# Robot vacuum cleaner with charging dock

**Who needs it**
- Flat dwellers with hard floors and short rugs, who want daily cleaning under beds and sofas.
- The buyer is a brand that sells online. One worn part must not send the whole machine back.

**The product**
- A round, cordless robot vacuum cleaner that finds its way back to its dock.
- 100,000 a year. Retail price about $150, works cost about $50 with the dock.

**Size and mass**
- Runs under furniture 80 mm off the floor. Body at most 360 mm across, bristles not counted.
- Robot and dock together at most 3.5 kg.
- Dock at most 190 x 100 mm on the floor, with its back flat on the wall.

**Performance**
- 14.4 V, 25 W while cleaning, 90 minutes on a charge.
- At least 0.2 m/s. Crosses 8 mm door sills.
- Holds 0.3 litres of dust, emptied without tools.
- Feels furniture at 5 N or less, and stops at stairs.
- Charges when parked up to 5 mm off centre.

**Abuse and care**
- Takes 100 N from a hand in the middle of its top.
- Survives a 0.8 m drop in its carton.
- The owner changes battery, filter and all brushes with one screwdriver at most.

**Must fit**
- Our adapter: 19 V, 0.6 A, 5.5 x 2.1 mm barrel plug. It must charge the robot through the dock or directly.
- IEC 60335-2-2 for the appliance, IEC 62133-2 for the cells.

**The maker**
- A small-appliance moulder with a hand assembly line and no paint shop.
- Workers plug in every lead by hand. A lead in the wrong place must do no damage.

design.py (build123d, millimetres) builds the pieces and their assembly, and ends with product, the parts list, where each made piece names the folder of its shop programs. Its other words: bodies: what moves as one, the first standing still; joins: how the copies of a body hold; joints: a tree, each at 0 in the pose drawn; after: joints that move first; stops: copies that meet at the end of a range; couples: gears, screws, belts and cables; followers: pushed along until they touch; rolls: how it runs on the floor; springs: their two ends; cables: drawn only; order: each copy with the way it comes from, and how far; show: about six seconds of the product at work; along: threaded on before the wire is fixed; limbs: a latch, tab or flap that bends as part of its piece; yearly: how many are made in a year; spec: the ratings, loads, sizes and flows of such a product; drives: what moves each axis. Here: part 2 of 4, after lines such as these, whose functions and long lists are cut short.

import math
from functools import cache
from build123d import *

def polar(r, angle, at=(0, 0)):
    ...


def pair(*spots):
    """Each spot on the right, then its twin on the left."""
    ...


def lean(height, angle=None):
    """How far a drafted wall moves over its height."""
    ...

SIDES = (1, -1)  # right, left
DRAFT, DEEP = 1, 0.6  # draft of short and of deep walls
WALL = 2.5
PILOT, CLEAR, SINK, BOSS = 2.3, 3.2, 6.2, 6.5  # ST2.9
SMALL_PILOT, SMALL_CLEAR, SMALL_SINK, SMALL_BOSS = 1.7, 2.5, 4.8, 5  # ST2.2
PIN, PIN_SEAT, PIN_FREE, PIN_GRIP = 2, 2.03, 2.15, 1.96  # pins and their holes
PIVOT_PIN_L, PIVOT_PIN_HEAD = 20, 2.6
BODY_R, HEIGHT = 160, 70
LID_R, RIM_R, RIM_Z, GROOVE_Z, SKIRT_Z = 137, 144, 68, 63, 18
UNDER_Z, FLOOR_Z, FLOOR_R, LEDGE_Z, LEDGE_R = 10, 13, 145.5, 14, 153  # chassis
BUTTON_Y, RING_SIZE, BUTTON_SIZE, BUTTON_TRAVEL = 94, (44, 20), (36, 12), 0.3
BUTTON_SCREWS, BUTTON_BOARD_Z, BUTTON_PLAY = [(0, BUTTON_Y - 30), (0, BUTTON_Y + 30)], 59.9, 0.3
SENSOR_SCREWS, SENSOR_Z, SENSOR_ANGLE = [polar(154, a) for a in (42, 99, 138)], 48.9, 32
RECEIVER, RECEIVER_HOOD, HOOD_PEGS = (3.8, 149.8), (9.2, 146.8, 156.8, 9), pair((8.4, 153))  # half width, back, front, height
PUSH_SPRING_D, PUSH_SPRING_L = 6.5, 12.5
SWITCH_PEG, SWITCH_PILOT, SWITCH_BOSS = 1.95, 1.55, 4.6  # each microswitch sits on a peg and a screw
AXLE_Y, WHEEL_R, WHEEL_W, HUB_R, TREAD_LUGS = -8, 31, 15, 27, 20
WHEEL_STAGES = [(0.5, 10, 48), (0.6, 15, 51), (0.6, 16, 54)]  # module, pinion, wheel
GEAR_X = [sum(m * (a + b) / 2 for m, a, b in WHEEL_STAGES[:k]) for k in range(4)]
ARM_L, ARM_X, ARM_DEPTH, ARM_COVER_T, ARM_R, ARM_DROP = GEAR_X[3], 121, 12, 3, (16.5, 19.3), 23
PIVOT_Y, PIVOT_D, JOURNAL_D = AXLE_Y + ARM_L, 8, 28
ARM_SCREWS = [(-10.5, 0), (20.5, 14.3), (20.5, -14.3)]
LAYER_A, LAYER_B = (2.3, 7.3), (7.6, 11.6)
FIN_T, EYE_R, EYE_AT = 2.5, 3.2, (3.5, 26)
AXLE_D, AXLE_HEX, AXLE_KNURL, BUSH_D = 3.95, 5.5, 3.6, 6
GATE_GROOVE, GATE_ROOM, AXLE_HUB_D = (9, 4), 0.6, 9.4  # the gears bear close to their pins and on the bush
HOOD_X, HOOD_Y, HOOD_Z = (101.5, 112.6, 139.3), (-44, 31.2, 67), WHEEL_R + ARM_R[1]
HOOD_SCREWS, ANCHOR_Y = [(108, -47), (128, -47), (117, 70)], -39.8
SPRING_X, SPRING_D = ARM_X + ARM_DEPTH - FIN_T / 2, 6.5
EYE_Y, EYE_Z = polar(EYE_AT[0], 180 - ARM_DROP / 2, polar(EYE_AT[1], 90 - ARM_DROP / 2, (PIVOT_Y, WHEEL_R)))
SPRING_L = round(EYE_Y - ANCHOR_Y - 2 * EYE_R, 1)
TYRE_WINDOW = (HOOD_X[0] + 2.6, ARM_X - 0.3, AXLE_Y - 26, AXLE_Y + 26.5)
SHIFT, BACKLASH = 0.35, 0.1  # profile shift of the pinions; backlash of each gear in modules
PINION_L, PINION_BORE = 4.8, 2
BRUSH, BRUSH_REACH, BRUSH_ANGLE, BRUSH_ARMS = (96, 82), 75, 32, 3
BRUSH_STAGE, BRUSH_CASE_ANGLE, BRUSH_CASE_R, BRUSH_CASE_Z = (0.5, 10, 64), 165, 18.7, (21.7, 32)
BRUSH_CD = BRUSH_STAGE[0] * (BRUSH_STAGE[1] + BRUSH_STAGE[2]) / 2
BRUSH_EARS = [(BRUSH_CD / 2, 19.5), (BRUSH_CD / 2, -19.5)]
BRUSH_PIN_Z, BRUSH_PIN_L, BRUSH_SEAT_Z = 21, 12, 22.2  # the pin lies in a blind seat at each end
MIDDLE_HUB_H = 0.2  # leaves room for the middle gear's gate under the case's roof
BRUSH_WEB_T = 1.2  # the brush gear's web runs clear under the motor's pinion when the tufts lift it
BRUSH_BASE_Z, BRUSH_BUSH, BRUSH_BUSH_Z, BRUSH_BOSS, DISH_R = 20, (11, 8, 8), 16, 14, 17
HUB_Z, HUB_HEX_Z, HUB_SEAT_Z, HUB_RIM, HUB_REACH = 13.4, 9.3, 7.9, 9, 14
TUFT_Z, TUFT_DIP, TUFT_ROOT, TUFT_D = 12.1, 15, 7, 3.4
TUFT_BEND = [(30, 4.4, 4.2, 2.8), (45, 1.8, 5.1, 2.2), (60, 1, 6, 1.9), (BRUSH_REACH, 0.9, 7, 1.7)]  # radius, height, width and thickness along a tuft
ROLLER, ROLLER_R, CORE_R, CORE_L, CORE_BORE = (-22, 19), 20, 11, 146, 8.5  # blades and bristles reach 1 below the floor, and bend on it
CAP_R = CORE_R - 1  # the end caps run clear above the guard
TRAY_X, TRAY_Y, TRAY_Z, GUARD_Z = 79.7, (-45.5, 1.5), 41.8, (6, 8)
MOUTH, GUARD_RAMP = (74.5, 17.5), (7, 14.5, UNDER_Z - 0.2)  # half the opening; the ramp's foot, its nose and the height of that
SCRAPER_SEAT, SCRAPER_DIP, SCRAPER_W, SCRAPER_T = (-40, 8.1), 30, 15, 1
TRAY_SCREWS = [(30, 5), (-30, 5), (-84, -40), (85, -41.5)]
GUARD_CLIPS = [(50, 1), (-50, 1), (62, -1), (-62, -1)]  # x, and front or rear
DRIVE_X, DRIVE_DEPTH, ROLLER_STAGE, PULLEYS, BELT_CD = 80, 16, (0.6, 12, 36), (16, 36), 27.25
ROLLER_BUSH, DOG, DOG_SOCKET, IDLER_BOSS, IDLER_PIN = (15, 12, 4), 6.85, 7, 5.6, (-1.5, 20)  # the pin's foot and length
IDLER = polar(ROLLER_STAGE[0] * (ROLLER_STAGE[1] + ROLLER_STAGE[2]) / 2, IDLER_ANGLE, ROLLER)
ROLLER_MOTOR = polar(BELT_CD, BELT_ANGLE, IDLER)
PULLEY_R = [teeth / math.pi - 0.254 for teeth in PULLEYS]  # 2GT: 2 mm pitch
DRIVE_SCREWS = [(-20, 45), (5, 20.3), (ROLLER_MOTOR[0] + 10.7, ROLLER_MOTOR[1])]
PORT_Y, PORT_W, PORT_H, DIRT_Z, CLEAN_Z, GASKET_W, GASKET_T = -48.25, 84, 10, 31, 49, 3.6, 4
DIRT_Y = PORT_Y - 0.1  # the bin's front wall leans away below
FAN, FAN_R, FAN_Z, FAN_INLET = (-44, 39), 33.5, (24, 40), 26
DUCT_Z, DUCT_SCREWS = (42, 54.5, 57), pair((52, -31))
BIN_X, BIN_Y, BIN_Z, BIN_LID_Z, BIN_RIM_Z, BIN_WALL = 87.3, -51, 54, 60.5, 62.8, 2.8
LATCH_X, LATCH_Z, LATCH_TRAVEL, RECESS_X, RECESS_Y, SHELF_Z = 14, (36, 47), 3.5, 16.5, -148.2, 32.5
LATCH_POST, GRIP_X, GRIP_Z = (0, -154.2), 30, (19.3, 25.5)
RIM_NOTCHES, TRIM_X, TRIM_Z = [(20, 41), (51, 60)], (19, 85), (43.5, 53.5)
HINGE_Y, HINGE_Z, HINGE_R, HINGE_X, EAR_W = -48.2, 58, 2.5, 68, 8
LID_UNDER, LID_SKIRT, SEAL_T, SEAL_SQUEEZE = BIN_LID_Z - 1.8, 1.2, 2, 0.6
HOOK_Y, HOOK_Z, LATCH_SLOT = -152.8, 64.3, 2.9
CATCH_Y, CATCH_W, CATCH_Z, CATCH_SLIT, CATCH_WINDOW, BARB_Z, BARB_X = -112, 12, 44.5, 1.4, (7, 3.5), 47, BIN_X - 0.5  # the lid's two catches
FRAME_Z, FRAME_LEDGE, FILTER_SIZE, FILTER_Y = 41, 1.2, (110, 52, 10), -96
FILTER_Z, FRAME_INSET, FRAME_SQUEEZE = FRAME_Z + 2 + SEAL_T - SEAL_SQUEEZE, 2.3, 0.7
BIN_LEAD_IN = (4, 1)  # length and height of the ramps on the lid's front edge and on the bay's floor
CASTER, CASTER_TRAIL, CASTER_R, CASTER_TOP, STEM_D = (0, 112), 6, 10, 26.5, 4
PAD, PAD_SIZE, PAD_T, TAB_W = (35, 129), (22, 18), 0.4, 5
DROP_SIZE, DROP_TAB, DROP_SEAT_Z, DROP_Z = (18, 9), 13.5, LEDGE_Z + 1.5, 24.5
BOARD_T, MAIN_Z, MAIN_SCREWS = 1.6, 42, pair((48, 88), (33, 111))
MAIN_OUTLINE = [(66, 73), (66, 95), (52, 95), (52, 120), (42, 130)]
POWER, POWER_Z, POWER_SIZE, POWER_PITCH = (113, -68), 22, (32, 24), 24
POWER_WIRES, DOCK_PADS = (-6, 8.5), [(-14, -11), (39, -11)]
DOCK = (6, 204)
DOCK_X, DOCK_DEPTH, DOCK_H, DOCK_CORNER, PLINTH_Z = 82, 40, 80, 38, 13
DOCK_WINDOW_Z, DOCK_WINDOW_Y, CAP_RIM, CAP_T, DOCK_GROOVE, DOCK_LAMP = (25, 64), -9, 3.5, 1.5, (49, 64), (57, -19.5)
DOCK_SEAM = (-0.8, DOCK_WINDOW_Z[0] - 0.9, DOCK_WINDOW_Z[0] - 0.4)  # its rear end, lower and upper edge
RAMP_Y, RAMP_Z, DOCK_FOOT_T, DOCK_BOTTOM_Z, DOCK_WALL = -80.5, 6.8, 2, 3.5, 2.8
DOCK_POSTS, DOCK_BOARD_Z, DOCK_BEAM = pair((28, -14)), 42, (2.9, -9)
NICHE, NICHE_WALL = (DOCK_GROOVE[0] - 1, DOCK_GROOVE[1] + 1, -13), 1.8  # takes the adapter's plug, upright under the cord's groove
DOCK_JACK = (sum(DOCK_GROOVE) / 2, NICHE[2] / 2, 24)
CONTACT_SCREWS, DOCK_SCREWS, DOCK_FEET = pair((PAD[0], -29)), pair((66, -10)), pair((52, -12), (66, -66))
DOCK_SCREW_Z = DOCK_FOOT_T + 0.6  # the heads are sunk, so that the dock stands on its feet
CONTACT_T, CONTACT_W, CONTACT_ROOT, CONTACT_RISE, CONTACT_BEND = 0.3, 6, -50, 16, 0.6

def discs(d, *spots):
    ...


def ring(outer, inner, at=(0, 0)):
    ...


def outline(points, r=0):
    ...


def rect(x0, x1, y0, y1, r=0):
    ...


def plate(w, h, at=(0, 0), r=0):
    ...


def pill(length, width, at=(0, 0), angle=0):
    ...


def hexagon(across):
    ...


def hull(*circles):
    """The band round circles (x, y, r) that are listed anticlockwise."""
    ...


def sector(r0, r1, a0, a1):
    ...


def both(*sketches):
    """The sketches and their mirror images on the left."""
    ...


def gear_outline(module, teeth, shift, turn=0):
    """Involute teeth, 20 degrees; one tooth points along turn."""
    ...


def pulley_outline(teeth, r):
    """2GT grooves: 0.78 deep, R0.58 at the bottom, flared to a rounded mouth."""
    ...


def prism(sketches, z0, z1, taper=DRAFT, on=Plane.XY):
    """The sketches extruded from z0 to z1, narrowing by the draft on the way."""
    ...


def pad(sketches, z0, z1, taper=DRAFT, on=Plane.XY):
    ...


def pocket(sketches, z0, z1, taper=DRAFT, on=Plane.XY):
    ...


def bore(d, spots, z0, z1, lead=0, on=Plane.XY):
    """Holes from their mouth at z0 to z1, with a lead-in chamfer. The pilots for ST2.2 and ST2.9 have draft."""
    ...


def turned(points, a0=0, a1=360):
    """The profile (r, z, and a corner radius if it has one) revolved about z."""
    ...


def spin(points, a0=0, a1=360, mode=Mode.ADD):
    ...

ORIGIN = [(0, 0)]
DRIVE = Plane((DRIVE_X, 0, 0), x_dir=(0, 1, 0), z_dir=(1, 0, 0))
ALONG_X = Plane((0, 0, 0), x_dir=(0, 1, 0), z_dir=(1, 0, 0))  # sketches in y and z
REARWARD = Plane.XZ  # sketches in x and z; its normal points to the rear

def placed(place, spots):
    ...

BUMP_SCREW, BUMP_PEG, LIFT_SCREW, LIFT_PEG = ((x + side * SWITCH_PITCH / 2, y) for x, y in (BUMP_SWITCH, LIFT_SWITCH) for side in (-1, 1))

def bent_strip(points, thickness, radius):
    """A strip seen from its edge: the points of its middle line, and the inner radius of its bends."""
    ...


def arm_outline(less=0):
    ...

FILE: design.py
@cache
def make_left_arm_case():
    lug = Rot(0, 0, ARM_DROP / 2)
    with BuildPart() as p:
        pad(arm_outline(), ARM_DEPTH, 0)
        pad(lug * rect(-FIN_T / 2, FIN_T / 2, 15, 28), ARM_DEPTH, 0, DEEP)
        pad(lug * hull((1.5, 15, 3), (*EYE_AT, EYE_R)), ARM_DEPTH, ARM_DEPTH - FIN_T, 0)
        bore(2.4, placed(lug, [EYE_AT]), ARM_DEPTH, ARM_DEPTH - FIN_T)
        pocket(arm_outline(1.8), ARM_DEPTH, 2)
        # Sleeve round the motor: the inner journal of the pivot
        spin([(12.4, 0), (15.3, 0), (15.2, -5.7), (JOURNAL_D / 2, -5.7), (JOURNAL_D / 2, -8.6), (JOURNAL_D / 2 - 0.4, -9), (12.55, -9)])
        bore(6.6, ORIGIN, 0, 2)
        bore(CLEAR, [(0, 8.5), (0, -8.5)], 0, 2)  # 370 motor face
        pad(discs(4.7, *ARM_SCREWS), 2, ARM_DEPTH, DEEP)
        pad(rect(-ARM_R[0] + 1, ARM_SCREWS[0][0], -0.7, 0.7), 2, ARM_DEPTH - 1, DEEP)
        bore(SMALL_PILOT, ARM_SCREWS, ARM_DEPTH, 3, 0.3)
        pad([rect(13, GEAR_X[1] + 2.5, -2.3, 2.3), discs(4.6, (GEAR_X[2], 0))], 0, -1.3, 0)
        bore(PIN_SEAT, [(x, 0) for x in GEAR_X[1:3]], 2, 0, 0.3)
        pocket(ring(*GATE_GROOVE, (GEAR_X[2], 0)), 2, 2 - GATE_ROOM)
        pad(discs(9.5, (ARM_L, 0)), 0, -3)
        bore(BUSH_D - 0.06, [(ARM_L, 0)], 2, -3, 0.3)
    return p.part


@cache
def make_right_arm_case():
    with BuildPart() as p:
        add(make_left_arm_case())
        mirror(about=Plane.XZ, mode=Mode.REPLACE)
    return p.part


@cache
def make_arm_cover():
    top = ARM_DEPTH + ARM_COVER_T
    with BuildPart() as p:
        pad(arm_outline(), ARM_DEPTH, top, 0)
        spin([(0, top), (6, top), (6, top + 0.5), (PIVOT_D / 2, top + 0.5), (PIVOT_D / 2, top + 3), (PIVOT_D / 2 - 0.4, top + 3.4), (0, top + 3.4)])
        pocket(discs(4.4), top + 3.4, ARM_DEPTH + 2)
        pad(discs(9, (ARM_L, 0)), ARM_DEPTH, 10 + GATE_ROOM, 0)
        bore(BUSH_D - 0.06, [(ARM_L, 0)], 10 + GATE_ROOM, top, 0.3)
        bore(PIN_SEAT, [(x, 0) for x in GEAR_X[1:3]], ARM_DEPTH, top - 0.9, 0.3)
        pocket(ring(*GATE_GROOVE, (GEAR_X[1], 0)), ARM_DEPTH, ARM_DEPTH + GATE_ROOM)
        bore(SMALL_CLEAR, ARM_SCREWS, ARM_DEPTH, top)
        bore(4.5, ARM_SCREWS, top, top - 1.85)
    return p.part


@cache
def make_pinion():
    """One brass pinion serves all four wheel and brush motors."""
    with BuildPart() as p:
        pad(gear_outline(*WHEEL_STAGES[0][:2], SHIFT), 0, PINION_L, 0)
        bore(PINION_BORE, ORIGIN, 0, PINION_L)
    return p.part


def gear_wheel(stage, z0, z1, hub, cored, web=1.7):
    """The large wheel of a stage, a gap toward -x, cored out to a web from one face."""
    module, _, teeth = stage
    pad(gear_outline(module, teeth, -SHIFT, 180 + 180 / teeth), z0, z1, 0)
    pocket(ring(module * (teeth - 3.2) - 3.4, hub), *((z0, z1 - web) if cored < 0 else (z1, z0 + web)), 2)


@cache
def make_first_gear():
    with BuildPart() as p:
        gear_wheel(WHEEL_STAGES[0], LAYER_A[0] + 1, LAYER_A[1] - 0.3, 7, -1)
        pad(discs(5), LAYER_A[0] + 1, LAYER_A[0] - 0.1, 0)
        pad(gear_outline(*WHEEL_STAGES[1][:2], SHIFT), LAYER_A[1] - 0.3, LAYER_B[1] + 0.2, 0)
        bore(PIN_FREE, ORIGIN, LAYER_A[0] - 0.1, LAYER_B[1] + 0.2, 0.3)
    return p.part


@cache
def make_second_gear():
    with BuildPart() as p:
        gear_wheel(WHEEL_STAGES[1], *LAYER_B, 7, 1)
        pad(discs(5), LAYER_B[1], LAYER_B[1] + 0.2, 0)
        pad(gear_outline(*WHEEL_STAGES[2][:2], SHIFT), LAYER_B[0], LAYER_A[0] - 0.1, 0)
        bore(PIN_FREE, ORIGIN, LAYER_A[0] - 0.1, LAYER_B[1] + 0.2, 0.3)
    return p.part


@cache
def make_axle_gear():
    with BuildPart() as p:
        gear_wheel(WHEEL_STAGES[2], *LAYER_A, 10, -1)
        pad(discs(AXLE_HUB_D), LAYER_A[1], 9.8, 0)
        pocket(hexagon(AXLE_HEX + 0.1), LAYER_A[0], LAYER_A[1], 0)
        bore(4.1, ORIGIN, LAYER_A[1], 9.8)
    return p.part


AXLE_COLLAR = (LAYER_A[0] - 0.1, LAYER_A[1])
AXLE_PROFILE = [(0, -14), (1.5, -14), (AXLE_KNURL / 2, -13.4), (AXLE_KNURL / 2, -4.5), (AXLE_D / 2, -4), (AXLE_D / 2, AXLE_COLLAR[0]), (3.2, AXLE_COLLAR[0]),
                (3.2, AXLE_COLLAR[1]), (AXLE_D / 2, AXLE_COLLAR[1]), (AXLE_D / 2, 14.3), (1.7, 14.8), (0, 14.8)]


@cache
def make_axle():
    with BuildPart() as p:
        spin(AXLE_PROFILE)
        pocket(discs(8) - hexagon(AXLE_HEX), *AXLE_COLLAR, 0)
    return p.part


@cache
def make_wheel_hub():
    """About its middle plane; the hollow side faces the arm."""
    half = WHEEL_W / 2
    with BuildPart() as p:
        spin([(0, -half), (HUB_R - 0.15, -half, 1), (HUB_R, -1), (HUB_R + 1, -1), (HUB_R + 1, 1), (HUB_R, 1), (HUB_R - 0.15, half), (HUB_R - 2, half),
              (HUB_R - 2.3, 2.2 - half, 1), (4.2, 2.2 - half), (4, 5.2), (0, 5.2)])
        with PolarLocations(0, 6):
            pad(rect(3.5, HUB_R - 1.5, -0.8, 0.8), 2 - half, 2)
        bore(AXLE_KNURL - 0.08, ORIGIN, 5.2, -5.7, 0.5)
    return p.part


@cache
def make_tyre():
    half = WHEEL_W / 2
    with BuildPart() as p:
        spin([(HUB_R - 0.15, 1 - half), (HUB_R, -1), (HUB_R + 1, -1), (HUB_R + 1, 1), (HUB_R, 1), (HUB_R - 0.15, half - 0.3), (WHEEL_R - 0.15, half - 0.3, 0.6),
              (WHEEL_R, 0), (WHEEL_R - 0.15, 1 - half, 0.6)])
        for way in SIDES:  # two staggered rows of lugs
            with PolarLocations(0, TREAD_LUGS, start_angle=way * 90 / TREAD_LUGS):
                pocket(rect(WHEEL_R - 1.5, WHEEL_R + 1, -1.7, 1.7), way * half, 0, 1.5)
    return p.part


FIN_STOP_Y = PIVOT_Y - lean(HOOD_Z + 2 - WHEEL_R, ARM_DROP / 2) - (FIN_T / 2 - 0.03) / math.cos(math.radians(ARM_DROP / 2))


def hood_outline(less=0):
    (x0, x1, x2), (y0, y1, y2) = HOOD_X, HOOD_Y
    return outline([(x0 + less, y0 + less), (x2 - less, y0 + less), (x2 - less, y2 - less), (x1 + less, y2 - less), (x1 + less, y1 - less), (x0 + less, y1 - less)], 1 if less else 2.5)


@cache
def make_right_wheel_cover():
    top = HOOD_Z + 2
    with BuildPart() as p:
        pad(hood_outline(), FLOOR_Z, top, DEEP)
        pad([hull((x, y, BOSS / 2), (x, y - math.copysign(1.5, y), BOSS / 2)) for x, y in HOOD_SCREWS], FLOOR_Z, FLOOR_Z + 10)
        pocket(hood_outline(2.15), FLOOR_Z, HOOD_Z, DEEP)
        bore(PILOT, HOOD_SCREWS, FLOOR_Z, FLOOR_Z + 8.7, 0.4)
        spin([(FLOOR_R - 1.8, FLOOR_Z), (FLOOR_R + 0.8, LEDGE_Z + WALL + 0.2), (BODY_R, LEDGE_Z + WALL + 0.2), (BODY_R, FLOOR_Z)], -30, 40, Mode.SUBTRACT)
        # Slots over the chassis's saddles, and the upper halves of the pivot
        pocket([rect(135, 141, PIVOT_Y - 6.2, PIVOT_Y + 6.2), rect(111, 116, PIVOT_Y - 16.1, PIVOT_Y + 16.1)], FLOOR_Z, WHEEL_R, DEEP)
        bore(PIVOT_D + 0.3, [(PIVOT_Y, WHEEL_R)], 136, 141, on=ALONG_X)
        bore(JOURNAL_D + 0.3, [(PIVOT_Y, WHEEL_R)], 111, 116, on=ALONG_X)
        # Windows for the tyre and the arm's lug; the fin stops on the end of the latter
        pocket([rect(*TYRE_WINDOW, 1), rect(ARM_X - 0.6, 134, FIN_STOP_Y, 58), rect(129.6, 134, FIN_STOP_Y - 7.5, 50)], top, HOOD_Z, 0)
        # Eye for the spring, peg and boss for the lift switch
        pad(hull((ANCHOR_Y, EYE_Z, EYE_R), (ANCHOR_Y, top - 2, EYE_R + 0.3)) & rect(-50, 0, top - 0.5, 70), SPRING_X - FIN_T / 2, SPRING_X + FIN_T / 2, 0, ALONG_X)
        bore(2.4, [(ANCHOR_Y, EYE_Z)], SPRING_X - 2, SPRING_X + 2, on=ALONG_X)
        pad(discs(SWITCH_PEG, LIFT_PEG), top, top + 5, 0)
        pad(discs(SWITCH_BOSS, LIFT_SCREW), HOOD_Z, top - 5.6)
        bore(SWITCH_PILOT, [LIFT_SCREW], top, top - 5.6, 0.3)
    return p.part


@cache
def make_left_wheel_cover():
    with BuildPart() as p:
        add(make_right_wheel_cover())
        mirror(about=Plane.YZ, mode=Mode.REPLACE)
    return p.part


@cache
def make_wheel_spring():  # the room that its coils take; a hook at each end goes through an eye
    with BuildPart() as p:
        pad(ring(SPRING_D, SPRING_D - 1.8), 0, SPRING_L, 0)
    return p.part


@cache
def make_push_spring():  # the room that its coils take
    with BuildPart() as p:
        pad(ring(PUSH_SPRING_D, PUSH_SPRING_D - 1), 0, PUSH_SPRING_L, 0)
    return p.part


# Side brush drive, about the brush's axis on the floor; x points to the middle gear

def brush_outline(less=0):
    return pill(BRUSH_CD + 2 * (BRUSH_CASE_R - less), 2 * (BRUSH_CASE_R - less), (BRUSH_CD / 2, 0))


@cache
def make_brush_base():
    top, (outer, inner, length) = BRUSH_CASE_Z[0], BRUSH_BUSH
    mouth = BRUSH_BUSH_Z + length - 0.2
    with BuildPart() as p:
        pad(brush_outline() + discs(SMALL_BOSS + 0.4, *BRUSH_EARS), BRUSH_BASE_Z, top, 0)
        pad(discs(BRUSH_BOSS), BRUSH_BASE_Z, HUB_Z + 0.6)
        pad(discs(BRUSH_BOSS), top, mouth, 2)
        bore(outer - 0.06, ORIGIN, mouth, BRUSH_BUSH_Z, 0.3)  # the bush is pressed down to a lip
        pocket(discs(outer + 0.13), mouth, BRUSH_BUSH_Z + 2.8)  # above its straight seat the bore has draft, and leads it in
        pocket(discs(inner + 0.4), BRUSH_BUSH_Z, HUB_Z, 2)
        pad(discs(4, (BRUSH_CD, 0)), top, BRUSH_SEAT_Z, 0)
        bore(PIN_SEAT, [(BRUSH_CD, 0)], BRUSH_SEAT_Z, BRUSH_PIN_Z, 0.2)
        bore(SMALL_CLEAR, BRUSH_EARS, BRUSH_BASE_Z, top)
        pad(Pos(BRUSH_CD, 0) * sector(BRUSH_CASE_R - 3.1, BRUSH_CASE_R - 1.8, -60, 60), top, top + 1.2, 0)  # locates the case
    return p.part


@cache
def make_brush_case():
    low, top = BRUSH_CASE_Z
    with BuildPart() as p:
        pad(brush_outline(), low, top)
        pad(discs(SMALL_BOSS, *BRUSH_EARS), low, top)
        pocket(brush_outline(1.6), low, top - 2)
        bore(SMALL_PILOT, BRUSH_EARS, low, top - 1.5, 0.3)
        bore(6.6, ORIGIN, top, top - 2)
        bore(2.3, [(0, 9.5), (0, -9.5)], top, top - 2)  # 500 motor face
        pad(discs(4.4, (BRUSH_CD, 0)), top, top + 2.3, 0)
        bore(PIN_SEAT, [(BRUSH_CD, 0)], top - 2, BRUSH_PIN_Z + BRUSH_PIN_L + 0.2, 0.3)
    return p.part


@cache
def make_brush_middle_gear():
    low, top = BRUSH_SEAT_Z + 4, BRUSH_SEAT_Z + 7
    with BuildPart() as p:
        gear_wheel(BRUSH_STAGE, low, top, 6, 1)
        pad(discs(5), top, top + MIDDLE_HUB_H, 0)
        pad(gear_outline(*BRUSH_STAGE[:2], SHIFT, 180), low, BRUSH_SEAT_Z + 0.1, 0)
        bore(PIN_FREE, ORIGIN, top + MIDDLE_HUB_H, BRUSH_SEAT_Z + 0.1)
    return p.part


@cache
def make_brush_gear():
    web, journal = BRUSH_BUSH_Z + BRUSH_BUSH[2], BRUSH_BUSH[1] - 0.1
    with BuildPart() as p:
        gear_wheel(BRUSH_STAGE, web - 1.7, web + BRUSH_WEB_T, 7.6, -1, BRUSH_WEB_T)
        spin([(0, web), (journal / 2, web), (journal / 2, BRUSH_BUSH_Z), (journal / 2 - 0.25, HUB_Z), (0, HUB_Z)])
        pad(hexagon(5.5), HUB_Z, HUB_HEX_Z, DEEP)  # drives the hub, so that no torque passes through its screw
        pocket(discs(4.4), web + BRUSH_WEB_T, HUB_HEX_Z + 7)
        bore(SMALL_PILOT, ORIGIN, HUB_HEX_Z, HUB_HEX_Z + 6, 0.3)
    return p.part


def tuft_plane(arm):
    """Along a socket of the hub."""
    return Plane((Rot(0, 0, arm * 360 / BRUSH_ARMS) * Pos(0, 0, TUFT_Z) * Rot(0, 90 + TUFT_DIP, 0)))


@cache
def make_brush_hub():
    """It lies in a dish of the chassis, and is a cone below, with its screw sunk."""
    widest, low = TUFT_Z - lean(HUB_RIM, TUFT_DIP), HUB_SEAT_Z - 1.7
    with BuildPart() as p:
        for arm in range(BRUSH_ARMS):
            pad(discs(TUFT_D + 2), TUFT_ROOT - 1, HUB_REACH + 2, 0, tuft_plane(arm))
        add(prism(discs(2 * HUB_REACH), 0, HUB_Z, 0), mode=Mode.INTERSECT)
        spin([(0, HUB_SEAT_Z), (2.35, HUB_SEAT_Z), (2.4, low), (4, low), (HUB_RIM, widest - 0.4), (HUB_RIM, widest + 0.4), (HUB_RIM - 1, HUB_Z), (0, HUB_Z)])
        with PolarLocations(0, BRUSH_ARMS):
            pocket(sector(4.7, 6.6, 32, 88), HUB_Z, widest)
        for arm in range(BRUSH_ARMS):
            bore(TUFT_D, ORIGIN, HUB_REACH + 2, TUFT_ROOT, on=tuft_plane(arm))
        pocket(hexagon(5.65), HUB_Z, HUB_HEX_Z, DEEP)
        bore(SMALL_CLEAR, ORIGIN, HUB_SEAT_Z, HUB_HEX_Z)
    return p.part


@cache
def make_tuft():
    socket, mouth = tuft_plane(0), HUB_REACH + 2
    with BuildPart() as p:
        with BuildSketch(socket.offset(mouth)):
            Circle(TUFT_D / 2)
        for r, z, width, thickness in TUFT_BEND:
            with BuildSketch(Plane((r, 0, z), x_dir=(0, 0, -1), z_dir=(1, 0, 0))):
                Ellipse(thickness / 2, width / 2)
        loft()
        pad(discs(TUFT_D), mouth, TUFT_ROOT, 0, socket)
        # The bristles fan out in three strands
        pocket([outline([(40, side * 0.7), (BRUSH_REACH + 1, side * 1), (BRUSH_REACH + 1, side * 1.5), (40, side * 0.9)]) for side in SIDES], -1, 6, 0)
    return p.part


@cache
def make_felt_washer():
    with BuildPart() as p:
        pad(ring(15, 7.6), 0, 0.5, 0)
    return p.part


# Roller, tray and drive

def port(z, more=0):
    return plate(PORT_W + 2 * more, PORT_H + 2 * more, (0, z), 2 + more)


def trough(less, low):
    """The tray's hood, its front rounded over the roller."""
    with BuildPart() as hood:
        pad(rect(less - TRAY_X, TRAY_X - less, TRAY_Y[0] + less, TRAY_Y[1] - less), low, TRAY_Z - less)
        fillet(hood.edges().group_by(Axis.Z)[-1].sort_by(Axis.Y)[-1], 22 - less)
    return hood.part

@cache
def make_roller_tray():
    low, (y, z) = GUARD_Z[1], ROLLER
    with BuildPart() as p:
        add(trough(0, FLOOR_Z))
        pad([rect(-TRAY_X, TRAY_X, *TRAY_Y), rect(-90, -75, y - 9.3, y + 9.3)], FLOOR_Z, low)
        pad(rect(-90, -75, y - 9.3, y + 9.3), FLOOR_Z, z + 9)
        pad(port(DIRT_Z, 3), -TRAY_Y[0] - 1, -DIRT_Y, on=REARWARD)
        # Feet, ledges for the guard's clips, bosses for the duct and the drive
        pad([hull((x, v, BOSS / 2), (max(-78, min(x, 78)), min(v, 1), 1.2)) for x, v in TRAY_SCREWS], FLOOR_Z, FLOOR_Z + 10)
        pad([plate(10, 2.4, (x, TRAY_Y[way > 0])) for x, way in GUARD_CLIPS], FLOOR_Z, 20)
        pad(discs(BOSS, *DUCT_SCREWS), TRAY_Z - 1, DUCT_Z[1])
        (y1, z1), (y2, z2) = DRIVE_SCREWS[:2]
        pad(rect(70, 79, y1 - 2.9, y1 + 2.9), TRAY_Z - 1, z1 + 2.8)
        pad(rect(70, 79, 0, y2 + 2.9), z2 - 4, z2 + 2.6)
        pad(discs(5, *DRIVE_SCREWS[:2]), 0, -1.5, 0, DRIVE)
        add(trough(2.3, low), mode=Mode.SUBTRACT)
        pocket(rect(-87.6, -70, y - 7.1, y + 7.1), low, z + 7)
        pocket(port(DIRT_Z), -DIRT_Y, 42, DEEP, REARWARD)
        pocket([hull((y, z, 9.1), (y, 0, 9.4)), discs(IDLER_BOSS + 0.3, IDLER)], 1, -4, 0, DRIVE)
        bore(PILOT, TRAY_SCREWS, FLOOR_Z, FLOOR_Z + 8.7, 0.4)
        bore(PILOT, DUCT_SCREWS, DUCT_Z[1], TRAY_Z + 1, 0.4)
        bore(PILOT, DRIVE_SCREWS[:2], 0, -8.5, 0.3, DRIVE)
    return p.part


def drive_outline(less=0):
    return hull((*ROLLER, 13.3 - less), (*ROLLER_MOTOR, 14.5 - less), (*DRIVE_SCREWS[0], 3.6 - less))


@cache
def make_drive_case():
    with BuildPart() as p:
        pad(drive_outline(), DRIVE_DEPTH, 0, DEEP)
        pocket(drive_outline(1.6), DRIVE_DEPTH, 2, DEEP)
        pad(discs(6.2, *DRIVE_SCREWS), 0, DRIVE_DEPTH, DEEP)
        pocket(discs(CLEAR + 0.25, *DRIVE_SCREWS[:2]), DRIVE_DEPTH, 0, DEEP)
        bore(PILOT, DRIVE_SCREWS[2:], DRIVE_DEPTH, 2, 0.4)
        pad(discs(ROLLER_BUSH[0] + 3, ROLLER), 0, -2.9, 0)
        bore(ROLLER_BUSH[0] - 0.06, [ROLLER], 2, -2, 0.3)  # the bush lies between this lip and the gear
        bore(ROLLER_BUSH[1] + 0.6, [ROLLER], -2, -2.9)
        pad(discs(IDLER_BOSS, IDLER), 0, IDLER_PIN[0] - 1, 0)
        bore(PIN - 0.02, [IDLER], 2, IDLER_PIN[0], 0.2)  # a light press in the glass-filled case; the cover's blind seat shuts the pin in
        bore(10.1, [ROLLER_MOTOR], 0, 2)  # 385 motor face; its pilot and the pressed pin fix the belt's centres
        bore(2.7, [polar(8, a, ROLLER_MOTOR) for a in (90, 270)], 0, 2)
    return p.part


@cache
def make_drive_cover():
    top = DRIVE_DEPTH + 2
    with BuildPart() as p:
        pad(drive_outline(), DRIVE_DEPTH, top, 0)
        bore(CLEAR, DRIVE_SCREWS, top, DRIVE_DEPTH)
        pad(discs(5, IDLER), top, top + 2.1)
        bore(PIN_SEAT, [IDLER], DRIVE_DEPTH, top + 1.05, 0.3)
        bore(3.35, [ROLLER], DRIVE_DEPTH, top, 0.3)
        pad([Pos(*ROLLER) * sector(10.2, 11.6, 180, 265), Pos(*ROLLER_MOTOR) * sector(11.4, 12.8, 25, 90)], DRIVE_DEPTH, DRIVE_DEPTH - 1.5, 0)  # lips that locate it in the case
    return p.part


@cache
def make_roller_gear():
    journal = ROLLER_BUSH[1] / 2 - 0.05
    with BuildPart() as p:
        gear_wheel(ROLLER_STAGE, 2.3, 7, 12.4, 1)
        spin([(0, -2.5), (journal - 0.2, -2.5), (journal, -2.3), (journal, 2.3), (2.1, 7), (2, 15.7), (1.6, 15.7), (1.6, 17.6), (1.35, 17.9), (0, 17.9)])
        # Socket for the roller's dog; its mouth is flared, as the roller goes in at a slant
        pocket(plate(DOG_SOCKET, DOG_SOCKET, r=0.4), -2.5, 3.8, 0)
        pocket(plate(DOG_SOCKET + 0.8, DOG_SOCKET + 0.8, r=0.8), -2.5, 0, 9)
    return p.part


@cache
def make_idler():
    with BuildPart() as p:
        pad(gear_outline(*ROLLER_STAGE[:2], SHIFT), 7.6, 2.2, 0)
        pad(pulley_outline(PULLEYS[1], PULLEY_R[1]), 7.6, 14.6, 0)
        pad(discs(23.9), 14.6, 15.7, 0)
        pocket(ring(17.4, 5.6), 15.7, 9.3, 2)
        bore(PIN_FREE, ORIGIN, 2.2, 15.7, 0.3)
    return p.part


@cache
def make_motor_pulley():
    with BuildPart() as p:
        pad(discs(12), 6.5, 7.6, 0)
        pad(pulley_outline(PULLEYS[0], PULLEY_R[0]), 7.6, 14.4, 0)
        bore(2.3, ORIGIN, 6.5, 14.4, 0.3)
    return p.part


SLOT_SECTION = [(CORE_R + 1, -1.1), (8.8, -1.1), (8.8, -2.1), (6.4, -2.1), (6.4, 2.1), (8.8, 2.1), (8.8, 1.1), (CORE_R + 1, 1.1)]
BLADE_SECTION = [(ROLLER_R, -0.5), (CORE_R, -1), (8.7, -1), (8.7, -2), (6.5, -2), (6.5, 2), (8.7, 2), (8.7, 1), (CORE_R, 1), (ROLLER_R, 0.5)]


@cache
def make_roller_core():
    with BuildPart() as p:
        with BuildSketch(Plane.XY.offset(-CORE_L / 2)):
            Circle(CORE_R)
            Rectangle(CORE_BORE, CORE_BORE, mode=Mode.SUBTRACT)
            with PolarLocations(0, 4):
                Polygon(*SLOT_SECTION, align=None, mode=Mode.SUBTRACT)
        extrude(amount=CORE_L)
    return p.part


@cache
def make_roller_blade():
    with BuildPart() as p:
        pad(outline(BLADE_SECTION), -CORE_L / 2, CORE_L / 2, 0)
    return p.part


ROLLER_PIN_KNURL = 2.7
ROLLER_PIN_PROFILE = [(0, -1), (1.1, -1), (ROLLER_PIN_KNURL / 2, -0.5), (ROLLER_PIN_KNURL / 2, 6.7), (1.49, 7.1), (1.49, 10), (2.1, 10), (2.1, 11), (0, 11)]


def end_cap():
    """Flange on the core's end, and a square plug in its bore."""
    pad(discs(2 * CAP_R), 0, 2.5, 0)
    pad(plate(CORE_BORE - 0.1, CORE_BORE - 0.1, r=0.8), 0, -8, DEEP)


@cache
def make_drive_cap():
    with BuildPart() as p:
        end_cap()
        pad(plate(DOG, DOG, r=0.6), 2.5, 10, 0.5)
        chamfer(p.edges().group_by(Axis.Z)[-1], 0.4)
        pocket(plate(4.8, 4.8, r=0.5), -8, 0.5)
        pocket(discs(3.2), 0.5, 8)
    return p.part


@cache
def make_idle_cap():
    with BuildPart() as p:
        end_cap()
        spin([(0, 2.5), (3.5, 2.5), (3.45, 5), (2.55, 5.3), (2.5, 7), (0, 7)])
        pocket(plate(4.8, 4.8, r=0.5), -8, -2.5)
        bore(ROLLER_PIN_KNURL - 0.05, ORIGIN, 7, -1.5, 0.25)
    return p.part


@cache
def make_roller_pin():
    """Its knurled end grips in the idle cap, and its head keeps the 683 bearing on."""
    with BuildPart() as p:
        spin(ROLLER_PIN_PROFILE)
    return p.part


@cache
def make_bearing_block():
    with BuildPart() as p:
        pad(rect(-6.8, 6.8, GUARD_Z[1] - ROLLER[1], 6.9, 1.5), 5.8, 14, DEEP)
        pocket(rect(-4.8, 4.8, -9.2, -5.6, 1), 5.8, 12)
        bore(6.95, ORIGIN, 5.8, 10, 0.4)
        bore(5.8, ORIGIN, 10, 12)
    return p.part


@cache
def make_guard():
    """A ramp in front and a sloping seat for the scraper behind: nothing on it meets a sill square."""
    (low, top), y, (half, reach), (foot, nose, nose_z), (seat_y, seat_z) = GUARD_Z, ROLLER[0], MOUTH, GUARD_RAMP, SCRAPER_SEAT
    back = TRAY_Y[0] - 4.5
    with BuildPart() as p:
        pad(outline([(back, top), (back, top - 0.7), (back + 2, low), (foot, low), (nose, nose_z - 0.6), (nose, nose_z), (nose - 3.5, nose_z), (foot, top)]), -TRAY_X, TRAY_X - 0.5, 0, ALONG_X)
        pad(rect(-90, -70, y - 9.3, y + 9.3, 2), low, top, 0)
        pocket(rect(-half, half, seat_y, y + reach), low, top, 0)
        pad(rect(-half - 2, half + 2, TRAY_Y[0] + 2.6, seat_y), top, seat_z + 1.2, 0)
        pocket(outline([SCRAPER_SEAT, polar(-6, SCRAPER_DIP, SCRAPER_SEAT), (seat_y, low - 1)]), -half, half, 0, ALONG_X)
        for x, way in GUARD_CLIPS:  # the barbs slope both ways: a pull at the guard's edge frees them
            wall = TRAY_Y[way > 0]
            pocket(plate(8.6, 2.4, (x, wall + way * 0.28)), low, top)
            clip = outline([(wall + way * u, z) for u, z in [(1.45, top), (2.95, top), (2.4, 22.6), (1.4, 22.6), (0.55, 20.9), (0.55, 20.4), (1.3, 19.9)]])
            add(prism(clip, x - 5, x + 5, 0, ALONG_X)[0] & prism(plate(8, 10, (x, wall)), top, 23, DEEP)[0])
    return p.part


@cache
def make_scraper():
    """It trails from the guard, and drags on the floor."""
    with BuildPart() as p:
        pad(plate(2 * MOUTH[0] - 1, SCRAPER_W), 0, SCRAPER_T, 0)
    return p.part


# Air path

def duct_outline(less=0):
    half = PORT_W / 2 + 2.3 - less
    return hull((half - 4, -42, 4), (*FAN, 19 - less), (4 - half, -42, 4)) + rect(-half, half, PORT_Y - less, -42)


@cache
def make_duct():
    low, top, _ = DUCT_Z
    with BuildPart() as p:
        pad(duct_outline(), top, low, DEEP)
        pocket(duct_outline(2.2), top, CLEAN_Z - PORT_H / 2, DEEP)
        bore(FAN_INLET, [FAN], low, top)
    return p.part


@cache
def make_duct_cover():
    _, low, top = DUCT_Z
    with BuildPart() as p:
        pad([duct_outline(), pill(2 * DUCT_SCREWS[0][0] + 8, 8, (0, DUCT_SCREWS[0][1]))], low, top, 0)
        pad((duct_outline(2.4) - duct_outline(3.6)) & rect(-70, 70, -36, 70), low, low - 1.2, 0)  # tongue that locates it for welding
        bore(CLEAR, DUCT_SCREWS, low, top)
    return p.part


@cache
def make_port_gasket():
    with BuildPart() as p:
        pad(port(0, GASKET_W) - port(0), 0, GASKET_T, 0)
    return p.part


@cache
def make_inlet_gasket():
    with BuildPart() as p:
        pad(ring(FAN_INLET + 10, FAN_INLET), 0, 3, 0)
    return p.part


# Dust bin

def bin_outline(less=0):
    with BuildSketch() as s:
        Circle(BODY_R - less)
        add(rect(less - BIN_X, BIN_X - less, -170, BIN_Y - less), mode=Mode.INTERSECT)
        fillet(s.vertices(), max(2.5 - less, 0.8))
    return s.sketch


def chamber_outline(less=0):
    """The inside of the bin at its rim, which goes round the latch's housing."""
    with BuildSketch() as s:
        add(bin_outline(BIN_WALL + less))
        add(rect(-RECESS_X - 2 - less, RECESS_X + 2 + less, -170, RECESS_Y + 2 + less), mode=Mode.SUBTRACT)
    return s.sketch


def trim_band(r0, r1, more=0):
    """The band of the right trim strip, about the -y axis."""
    half = (math.degrees(math.asin(TRIM_X[1] / BODY_R) - math.asin(TRIM_X[0] / BODY_R)) + more) / 2
    return prism(sector(r0, r1, 270 - half, 270 + half), TRIM_Z[0] - more, TRIM_Z[1] + more, 0)[0]


TRIM_ANGLE = math.degrees(math.asin(TRIM_X[1] / BODY_R) + math.asin(TRIM_X[0] / BODY_R)) / 2
BIN_RIBS = pair((BIN_X - 5, -70), (BIN_X - 5, -118))
UPSTAND_Z = LID_UNDER - SEAL_T + SEAL_SQUEEZE
CATCH_SEAT_X = BIN_X - LID_SKIRT - 0.3


@cache
def make_bin():
    floor_top = FLOOR_Z + BIN_WALL
    with BuildPart() as p:
        pad(bin_outline(), BIN_Z, FLOOR_Z, DEEP)
        pocket(bin_outline(BIN_WALL), BIN_Z, floor_top, DEEP)
        # The lower rear edge slopes
        add(turned([(152, floor_top), (158.5, 20.2), (158.5, floor_top)], 225, 315) & prism(rect(-86, 86, -170, 0), 0, 30, 0)[0])
        spin([(153.2, FLOOR_Z), (161, SKIRT_Z + 0.8), (161, FLOOR_Z)], 225, 315, Mode.SUBTRACT)
        # Finger grip below, latch recess above
        pad(rect(-RECESS_X - 2.4, RECESS_X + 2.4, -170, RECESS_Y + 2.4) & discs(2 * BODY_R - 2), SKIRT_Z, BIN_Z, DEEP)
        pad(rect(-RECESS_X - 2.4, RECESS_X + 2.4, -154, RECESS_Y + 2.4), floor_top, SKIRT_Z, 0)
        pocket(rect(-GRIP_X, GRIP_X, -170, -140) - discs(2 * BODY_R - 2.8), *GRIP_Z, 0)
        pocket(rect(-RECESS_X, RECESS_X, -170, RECESS_Y) & discs(2 * BODY_R - 4.6), FLOOR_Z, SHELF_Z - 2, DEEP)
        pocket([rect(-RECESS_X, RECESS_X, RECESS_Y - LATCH_SLOT, RECESS_Y), rect(-LATCH_X - 0.5, LATCH_X + 0.5, -165, RECESS_Y - 1), rect(-RECESS_X, RECESS_X, -165, RECESS_Y - 4.6)], BIN_Z, SHELF_Z, DEEP)
        bore(4.9, [LATCH_POST], SHELF_Z, SHELF_Z - 2)
        # Upstand for the lid's seal, the two ports, hinge ears, ribs under the filter frame
        pad(chamber_outline(LID_SKIRT + 0.3 - BIN_WALL) + rect(5 - BIN_X, BIN_X - 5, BIN_Y - 2, BIN_Y) - chamber_outline(), BIN_Z, UPSTAND_Z, DEEP)
        pocket([port(DIRT_Z), port(CLEAN_Z)], -BIN_Y - 1, BIN_WALL + 1 - BIN_Y, DEEP, REARWARD)
        ear = discs(2 * HINGE_R, (HINGE_Y, HINGE_Z)) + outline([(BIN_Y - 1, BIN_Z), (BIN_Y, BIN_Z), (BIN_Y, HINGE_Z - HINGE_R), (HINGE_Y, HINGE_Z - HINGE_R), (HINGE_Y, HINGE_Z),
                                                                (HINGE_Y - HINGE_R, HINGE_Z), (HINGE_Y - HINGE_R, UPSTAND_Z), (BIN_Y - 1, UPSTAND_Z)])
        for side in SIDES:
            ends = side * (HINGE_X - EAR_W / 2), side * (HINGE_X + EAR_W / 2)
            pad(ear, *ends, 0, ALONG_X)
            bore(PIN_FREE, [(HINGE_Y, HINGE_Z)], *ends, on=ALONG_X)
        pad([plate(8, 1.6, rib) for rib in BIN_RIBS], floor_top, FRAME_Z - FRAME_LEDGE, DEEP)
        # A barb for each of the lid's catches, in a recess that leaves room for a fingernail
        pocket(both(rect(CATCH_SEAT_X, BIN_X + 1, CATCH_Y - CATCH_W / 2 - 2, CATCH_Y + CATCH_W / 2 + 2)), BIN_Z, CATCH_Z - 5.5, 0)
        pad(both(outline([(CATCH_SEAT_X, BARB_Z), (BARB_X, BARB_Z), (BARB_X, BARB_Z + 0.6), (CATCH_SEAT_X, BARB_Z + 3)])), -CATCH_Y - 2.5, -CATCH_Y + 2.5, 0, REARWARD)
    return p.part


@cache
def make_bin_trim():
    with BuildPart() as p:
        add(trim_band(BODY_R, BODY_R + 0.5))
    return p.part


@cache
def make_bin_lid():
    with BuildPart() as p:
        pad(bin_outline(), BIN_Z, BIN_LID_Z)
        pocket([bin_outline(LID_SKIRT), rect(-90, 90, BIN_Y - 3, 0)], BIN_Z, LID_UNDER)
        (run, rise), between_hinges = BIN_LEAD_IN, HINGE_X - PIVOT_PIN_L / 2  # the ramp leads the lid in under the shell's ribs
        pocket(outline([(BIN_Y - run, BIN_LID_Z), (BIN_Y, BIN_LID_Z), (BIN_Y, BIN_LID_Z - rise)]), -between_hinges, between_hinges, 0, ALONG_X)
        pad(sector(BODY_R - 2.2, BODY_R - 0.15, 237.3, 302.7), BIN_LID_Z, BIN_RIM_Z, 0)
        pocket(both(*(rect(x0, x1, -165, -140) for x0, x1 in RIM_NOTCHES)), BIN_RIM_Z, BIN_LID_Z + 0.3, 0)
        # A knuckle on each side of each ear, slot for the latch's hook, ribs that press the filter into its foam
        knuckle = discs(2 * HINGE_R, (HINGE_Y, HINGE_Z)) + rect(HINGE_Y - HINGE_R, HINGE_Y, HINGE_Z, BIN_LID_Z) + rect(BIN_Y - 1, HINGE_Y, LID_UNDER, BIN_LID_Z)
        for x in (side * HINGE_X for side in SIDES):
            for way in SIDES:
                ends = x + way * PIVOT_PIN_L / 2, x + way * (EAR_W / 2 + 0.2)
                pad(knuckle, *ends, 0, ALONG_X)
                bore(PIN_GRIP, [(HINGE_Y, HINGE_Z)], *ends, on=ALONG_X)
        pocket(rect(-8.5, 8.5, HOOK_Y - 0.8, RECESS_Y), BIN_LID_Z, LID_UNDER, 0)
        pad(both(rect(30, 31.5, FILTER_Y - 24, FILTER_Y + 24)), LID_UNDER, FILTER_Z + FILTER_SIZE[2])
        # A springy tab in each side of the skirt hooks over a barb of the bin
        pad(both(rect(BIN_X - LID_SKIRT, BIN_X + 0.25, CATCH_Y - CATCH_W / 2, CATCH_Y + CATCH_W / 2)), BIN_Z + 0.2, CATCH_Z, DEEP)
        pocket(both(*(plate(5, CATCH_SLIT, (BIN_X, CATCH_Y + way * (CATCH_W + CATCH_SLIT) / 2)) for way in SIDES)), BIN_Z, LID_UNDER)
        pocket(both(plate(5, CATCH_WINDOW[0], (BIN_X, CATCH_Y))), BARB_Z - 0.1, BARB_Z + CATCH_WINDOW[1], 0)
    return p.part


@cache
def make_lid_seal():
    with BuildPart() as p:
        pad(chamber_outline(-1.4) - chamber_outline(GASKET_W - 1.4), 0, SEAL_T, 0)
    return p.part


def rail_zones(top):
    """Where the latch's two rails stand out from its back plate."""
    return prism(both(rect(LATCH_X + 0.5, 60, RECESS_Y - 4.5, RECESS_Y + 1.5)), LATCH_Z[0], top, DEEP)


@cache
def make_latch():
    (low, top), back = LATCH_Z, RECESS_Y - 0.4
    with BuildPart() as p:
        pad(rect(-LATCH_X, LATCH_X, -170, back - 1) & discs(2 * BODY_R - 1), low, top)
        pad(both(rect(LATCH_X - 1.6, LATCH_X - 0.2, -158.5, back - 1)), top, BIN_Z - 0.3)
        pad(rect(-LATCH_X - 1, LATCH_X + 1, back - 2.1, back), low, BIN_Z - 0.3, DEEP)
        # Rails that taper as the bin's slots do, with 0.2 of play from end to end
        rails = prism(both(rect(LATCH_X, RECESS_X - 0.3, RECESS_Y - LATCH_SLOT + 0.1, RECESS_Y - 0.1)), BIN_Z - 0.3, low, DEEP)
        add([rail & zone for rail, zone in zip(rails, rail_zones(BIN_Z))])
        # Hook with its 30 degree lead-in, and the post that carries spring and stop screw
        pad(outline([(HOOK_Y - 0.2, top), (back - 0.15, top), (back - 0.3, HOOK_Z - 2.1), (HOOK_Y + 0.3, HOOK_Z), (HOOK_Y, HOOK_Z)]), -8, 8, 0, ALONG_X)
        pocket(rect(1.6 - LATCH_X, LATCH_X - 1.6, -170, back - 2.1) & discs(2 * BODY_R - 3.8), low, top - 2)
        pad(discs(4.6, LATCH_POST), top - 2, SHELF_Z - 2, DEEP)
        bore(SMALL_PILOT, [LATCH_POST], SHELF_Z - 2, top - 4, 0.3)
    return p.part


@cache
def make_filter_frame():
    w, d, h = FILTER_SIZE
    with BuildPart() as p:
        pad(chamber_outline(FRAME_INSET), FRAME_Z, FRAME_Z + 2, 0)
        # The foam ring stands on a ledge and is glued to a rim of its own height; two fins are to lift the frame by
        pad(chamber_outline(FRAME_INSET) - chamber_outline(FRAME_INSET + 1.5), FRAME_Z, FRAME_Z + 3, 0)
        pad(chamber_outline(0.8) - chamber_outline(FRAME_INSET + 1.5), FRAME_Z, FRAME_Z - FRAME_LEDGE, 0)
        pad(both(plate(1.6, 24, (w / 2 + 14, FILTER_Y))), FRAME_Z + 2, FRAME_Z + 3 + h)
        pad(plate(w + 4.2, d + 4.2, (0, FILTER_Y), 2), FRAME_Z + 2, FRAME_Z + 3 + h)
        pocket(plate(w + 0.6, d + 0.6, (0, FILTER_Y)), FRAME_Z + 3 + h, FRAME_Z + 2)
        with Locations((0, FILTER_Y)):
            with GridLocations((w - 4) / 4, (d - 4) / 2, 4, 2):
                pocket(plate((w - 4) / 4 - 2.5, (d - 4) / 2 - 2.5, r=1.5), FRAME_Z, FRAME_Z + 2, 0)
    return p.part


@cache
def make_frame_seal():
    with BuildPart() as p:
        with BuildSketch():
            add(chamber_outline())
            offset(amount=FRAME_SQUEEZE)
            add(chamber_outline(FRAME_INSET), mode=Mode.SUBTRACT)
        extrude(amount=3)
    return p.part


@cache
def make_prefilter():
    with BuildPart() as p:
        pad(plate(*FILTER_SIZE[:2], r=1), 0, SEAL_T, 0)
    return p.part


FLAP_H, FLAP_T = PORT_H + 7, 0.05


@cache
def make_inlet_flap():
    with BuildPart() as p:
        pad(plate(PORT_W + 4, FLAP_H, r=1.5), 0, FLAP_T, 0)
    return p.part


# Dock

def tower_outline(less=0):
    """Straight behind, round at the ends and slightly crowned in front."""
    x, r = DOCK_X - DOCK_CORNER, DOCK_CORNER
    crown = r + (x * x + (DOCK_DEPTH - r) ** 2) / (2 * (DOCK_DEPTH - r))
    turn = math.degrees(math.asin(x / (crown - r))) - 90
    corner = lambda side, a: (side * polar(r - less, a, (x, 0))[0], polar(r - less, a, (x, 0))[1])
    start = -math.degrees(math.asin(less / (r - less)))
    with BuildSketch() as s:
        with BuildLine():
            for side in SIDES:
                ThreePointArc(corner(side, start), corner(side, -45), corner(side, turn))
            ThreePointArc(corner(1, turn), (0, less - DOCK_DEPTH), corner(-1, turn))
            Line(corner(1, start), corner(-1, start))
        make_face()
    return s.sketch


def dock_opening(play):
    return prism(rect(-90, 90, DOCK_WINDOW_Z[0] - 0.4 + play, DOCK_WINDOW_Z[1] + 0.4 - play), 45, play - DOCK_WINDOW_Y, DEEP, REARWARD)


def niche(more=0):
    x0, x1, y = NICHE
    return rect(x0 - more, x1 + more, y - more, 5)


@cache
def make_dock_tower():
    deck = DOCK_H - CAP_T
    x0, x1 = DOCK_GROOVE
    with BuildPart() as p:
        pad(tower_outline(), PLINTH_Z, DOCK_H, DEEP)
        fillet(p.edges().group_by(Axis.Z)[-1], 0.8)
        pocket([tower_outline(DOCK_WALL) - niche(NICHE_WALL), niche()], PLINTH_Z, deck - 2, DEEP)
        pocket(rect(x0, x1, -3.8, 5), DOCK_H, deck - 2, DEEP)  # groove for the adapter's cord
        pocket(tower_outline(CAP_RIM) - rect(x0 - 1, x1 + 1, -5, 5), DOCK_H, deck, 0)
        add(dock_opening(0)[0] - prism(tower_outline(DOCK_WALL + 1), PLINTH_Z, DOCK_H, DEEP), mode=Mode.SUBTRACT)
        pocket(both(rect(DOCK_X - 3, DOCK_X + 1, DOCK_WINDOW_Y - 1, DOCK_SEAM[0]) - tower_outline(0.3)), *DOCK_SEAM[1:], 0)  # seam on each pillar
        # Bosses for the board and the hole for the lamp
        pad(discs(BOSS + 0.5, *DOCK_POSTS), deck - 2, DOCK_BOARD_Z + BOARD_T, DEEP)
        bore(PILOT, DOCK_POSTS, DOCK_BOARD_Z + BOARD_T, 56, 0.4)
        pocket(discs(3.4, *DOCK_POSTS), deck, 58, DEEP)
        bore(4.2, [DOCK_LAMP], deck, deck - 2)
        # A divider with a cross bar at its end shades each beam from the other side of the centre line
        pad(rect(-1.1, 1.1, -33, DOCK_BEAM[1] + 1.5) + rect(-DOCK_BEAM[0], DOCK_BEAM[0], -34.6, -32.7), deck - 2, DOCK_BOARD_Z + BOARD_T + 0.3, DEEP)
    return p.part


@cache
def make_dock_window():
    with BuildPart() as p:
        pad(tower_outline(0.1), PLINTH_Z, DOCK_H, DEEP)
        pocket(tower_outline(DOCK_WALL - 0.1), PLINTH_Z, DOCK_H, DEEP)
        add(dock_opening(0.05), mode=Mode.INTERSECT)
    return p.part


@cache
def make_dock_cap():
    with BuildPart() as p:
        pad(tower_outline(CAP_RIM + 0.25) - rect(DOCK_GROOVE[0] - 1.25, DOCK_GROOVE[1] + 1.25, -5.25, 5), DOCK_H - CAP_T, DOCK_H, 0)
        bore(9.1, [DOCK_LAMP], DOCK_H, DOCK_H - CAP_T)
    return p.part


@cache
def make_dock_lens():
    with BuildPart() as p:
        spin([(0, CAP_T + 0.7), (0, -24), (1.7, -24), (2, 0), (4.5, 0), (4.5, CAP_T - 0.3), (2.3, CAP_T + 0.7, 8)])
    return p.part


def base_outline(less=0):
    with BuildSketch() as s:
        add(rect(less - DOCK_X, DOCK_X - less, RAMP_Y + less, -less))
        fillet(s.vertices().group_by(Axis.Y)[0], 3 - less * 0.8)
        add(discs(48 + 2 * less, (0, CASTER[1] - DOCK[1])), mode=Mode.SUBTRACT)
    return s.sketch


def base_body(less, low):
    """A wedge that falls to the ramp, with the plinth of the tower on it."""
    with BuildPart() as wedge:
        pad(base_outline(less), low, PLINTH_Z - less)
        pocket(outline([(-30 + less / 4, PLINTH_Z - less), (-48 + less / 4, RAMP_Z - less), (RAMP_Y + 3, RAMP_Z - less), (RAMP_Y - 1, RAMP_Z - less - 1.6), (RAMP_Y - 1, 20), (-30, 20)]), -90, 90, 0, ALONG_X)
        pad(tower_outline(less) & rect(-75, 75, -50, -20), low, PLINTH_Z - less)
    return wedge.part


@cache
def make_dock_base():
    roof = PLINTH_Z - 2.2
    with BuildPart() as p:
        add(base_body(0, DOCK_FOOT_T))
        add(base_body(2.2, DOCK_FOOT_T), mode=Mode.SUBTRACT)
        # Posts for the board and tower, a lip that locates the tower, bosses, and windows for contacts and wires
        pad(discs(10.2, *DOCK_POSTS), roof, DOCK_BOARD_Z, DEEP)
        pocket(discs(7, *DOCK_POSTS), roof, DOCK_BOARD_Z - 2, DEEP)
        bore(CLEAR, DOCK_POSTS, DOCK_BOARD_Z - 2, DOCK_BOARD_Z)
        pad((tower_outline(DOCK_WALL + 0.25) - tower_outline(DOCK_WALL + 1.7)) & rect(-90, 90, -50, -8), PLINTH_Z, PLINTH_Z + 2, 0)
        pad(discs(SMALL_BOSS, *CONTACT_SCREWS), roof, DOCK_BOTTOM_Z + CONTACT_T)
        pad(discs(SMALL_BOSS, *DOCK_SCREWS), roof, DOCK_BOTTOM_Z)
        pad(both(rect(44, 46, -29, -14), rect(58, 60, -29, -14), rect(45, DOCK_X - 1.5, -22, -20)), roof, DOCK_BOTTOM_Z + 0.1)
        bore(SMALL_PILOT, CONTACT_SCREWS + DOCK_SCREWS, DOCK_BOTTOM_Z, roof, 0)
        pocket(both(rect(PAD[0] - CONTACT_W / 2 - 0.5, PAD[0] + CONTACT_W / 2 + 0.5, RAMP_Y + 2.2, CONTACT_ROOT - 1)), RAMP_Z + 1, DOCK_BOTTOM_Z, 0)
        bore(8, DOCK_PADS, PLINTH_Z, roof)
        # Hollow pedestal for the jack, which floors the tower's niche
        *jack, top = DOCK_JACK
        pad(plate(NICHE[1] - NICHE[0] - 0.6, -NICHE[2] - 0.6, jack), PLINTH_Z, top)
        pocket(plate(12.4, 8.8, jack, 1), roof, top - 2.8, DEEP)
        bore(8, [jack], top, top - 2.8)
    return p.part


@cache
def make_dock_bottom():
    with BuildPart() as p:
        pad(base_outline(2.4), DOCK_FOOT_T, DOCK_BOTTOM_Z, 0)
        bore(SMALL_CLEAR, CONTACT_SCREWS + DOCK_SCREWS, DOCK_FOOT_T, DOCK_BOTTOM_Z)
        bore(SMALL_SINK, CONTACT_SCREWS + DOCK_SCREWS, DOCK_FOOT_T, DOCK_SCREW_Z)
    return p.part


@cache
def make_dock_foot():
    with BuildPart() as p:
        pad(discs(12), 0, DOCK_FOOT_T, 0)
    return p.part


CONTACT_CREST = UNDER_Z - PAD_T - CONTACT_T / 2 - DOCK_BOTTOM_Z
CONTACT_KNEE = CONTACT_ROOT - (CONTACT_CREST - CONTACT_T / 2) / math.tan(math.radians(CONTACT_RISE))
CONTACT_LINE = [(-20, CONTACT_T / 2), (CONTACT_ROOT, CONTACT_T / 2), (CONTACT_KNEE, CONTACT_CREST), (CONTACT_KNEE - 3.5, CONTACT_CREST), polar(4.5, 225, (CONTACT_KNEE - 3.5, CONTACT_CREST))]


@cache
def make_dock_contact():
    with BuildPart() as p:
        pad(bent_strip(CONTACT_LINE, CONTACT_T, CONTACT_BEND), -CONTACT_W / 2, CONTACT_W / 2, 0, ALONG_X)
        bore(SMALL_CLEAR, [(0, CONTACT_SCREWS[0][1])], 0, CONTACT_T)
        bore(1.2, [(0, CONTACT_LINE[0][0] - 2.2)], 0, CONTACT_T)  # the wire is soldered in here
    return p.part


# Bare circuit boards

def bare_board(shape, holes):
    with BuildPart() as p:
        pad(shape, 0, BOARD_T, 0)
        for d, spots in holes:
            bore(d, spots, 0, BOARD_T)
    return p.part


ENCODER_TABS, TAIL_BOSS = [(9.5, 0), (-9.5, 0)], 1.5  # the encoder board lies on the motor's tail boss, its solder joints clear of the can
DOCK_BOARD = (-36, 62, -26, -7)


@cache
def make_main_board():
    return bare_board(outline(MAIN_OUTLINE + [(-x, y) for x, y in reversed(MAIN_OUTLINE)], 1.5), [(CLEAR, MAIN_SCREWS)])


@cache
def make_bumper_board():
    return bare_board(sector(146.8, 157, SENSOR_ANGLE, 180 - SENSOR_ANGLE), [(2.4, [(-x, y) for x, y in SENSOR_SCREWS]), (1.7, HOOD_PEGS)])


@cache
def make_drop_board():
    return bare_board(rect(-DROP_SIZE[0] / 2, DROP_TAB + 4, -DROP_SIZE[1] / 2, DROP_SIZE[1] / 2, 1), [(2.4, [(DROP_TAB, 0)])])


@cache
def make_encoder_board():
    return bare_board(discs(25), [(3, ORIGIN), (1.8, ENCODER_TABS)])


@cache
def make_button_board():
    return bare_board(plate(18, 68, r=2), [(2.4, [(x, y - BUTTON_Y) for x, y in BUTTON_SCREWS])])


@cache
def make_power_board():
    return bare_board(plate(*POWER_SIZE, r=2), [(CLEAR, pair((POWER_PITCH / 2, 0)))])


@cache
def make_dock_board():
    x0, x1, y0, y1 = DOCK_BOARD
    x, y = NICHE[0] - NICHE_WALL - 1, NICHE[2] - NICHE_WALL - 1  # it goes round the niche
    return bare_board(outline([(x0, y0), (x1, y0), (x1, y), (x, y), (x, y1), (x0, y1)], 1), [(CLEAR, DOCK_POSTS)])


# Bought parts, to their catalogue sizes
# Windings, cells, balls and contacts are not drawn

def pan_screw(d, length, head, height, point):
    with BuildPart() as p:
        tip = [(0.1 * d, -length), (d / 2, 0.8 * d - length)] if point else [(0.38 * d, -length), (d / 2, 0.12 * d - length)]
        spin([(0, -length), *tip, (d / 2, 0), (head / 2, 0), (head / 2, height * 0.55), (head / 3, height), (0, height)])
        pocket([plate(head / 2, d / 5), plate(d / 5, head / 2)], height, height * 0.45, 0)
    return p.part


@cache
def make_tapping_screw(d, length):
    return pan_screw(d, length, 1.9 * d, 0.83 * d, True)


@cache
def make_machine_screw(d, length):
    return pan_screw(d, length, min(2 * d, 5.6), 0.8 * d, False)


@cache
def make_pin(d, length):
    with BuildPart() as p:
        spin([(0, 0), (0.4 * d, 0), (d / 2, d / 10), (d / 2, length - d / 10), (0.4 * d, length), (0, length)])
    return p.part


@cache
def make_ring(outer, inner, length):
    with BuildPart() as p:
        pad(ring(outer, inner), 0, length, 0)
    return p.part


@cache
def make_clip():
    with BuildPart() as p:
        pad(ring(7, 3.2) - outline([(0, 0.8), (3, -3.6), (-3, -3.6)]), 0, 0.6, 0)
    return p.part


@cache
def make_motor(d, length, boss, shaft, holes, thread, tabs, tab_length=2.6):
    """The can of a brushed motor: face at z = 0, shaft toward +z."""
    with BuildPart() as p:
        spin([(0, 1.2), (boss / 2, 1.2), (boss / 2, 0), (d / 2, 0, 0.8), (d / 2, -length), (3.2, -length), (3.2, -length - TAIL_BOSS), (0, -length - TAIL_BOSS)])
        bore(shaft + 0.1, ORIGIN, 2, -length - 2)
        bore(d - 8, ORIGIN, -4.5, 4 - length)
        bore(thread, [(0, holes / 2), (0, -holes / 2)], 0, -3.5)
        pad([plate(0.5, 1.5, (side * tabs, 0)) for side in SIDES], -length, -length - tab_length, 0)
    return p.part


@cache
def make_rotor(d, length, shaft, front, rear):
    with BuildPart() as p:
        pad(discs(shaft), front, -length - rear, 0)
        pad(discs(shaft + 0.05), front, front - 4.4, 0)  # knurled for the pinion
        pad(discs(d - 8.6), -4.6, 4.1 - length, 0)
    return p.part
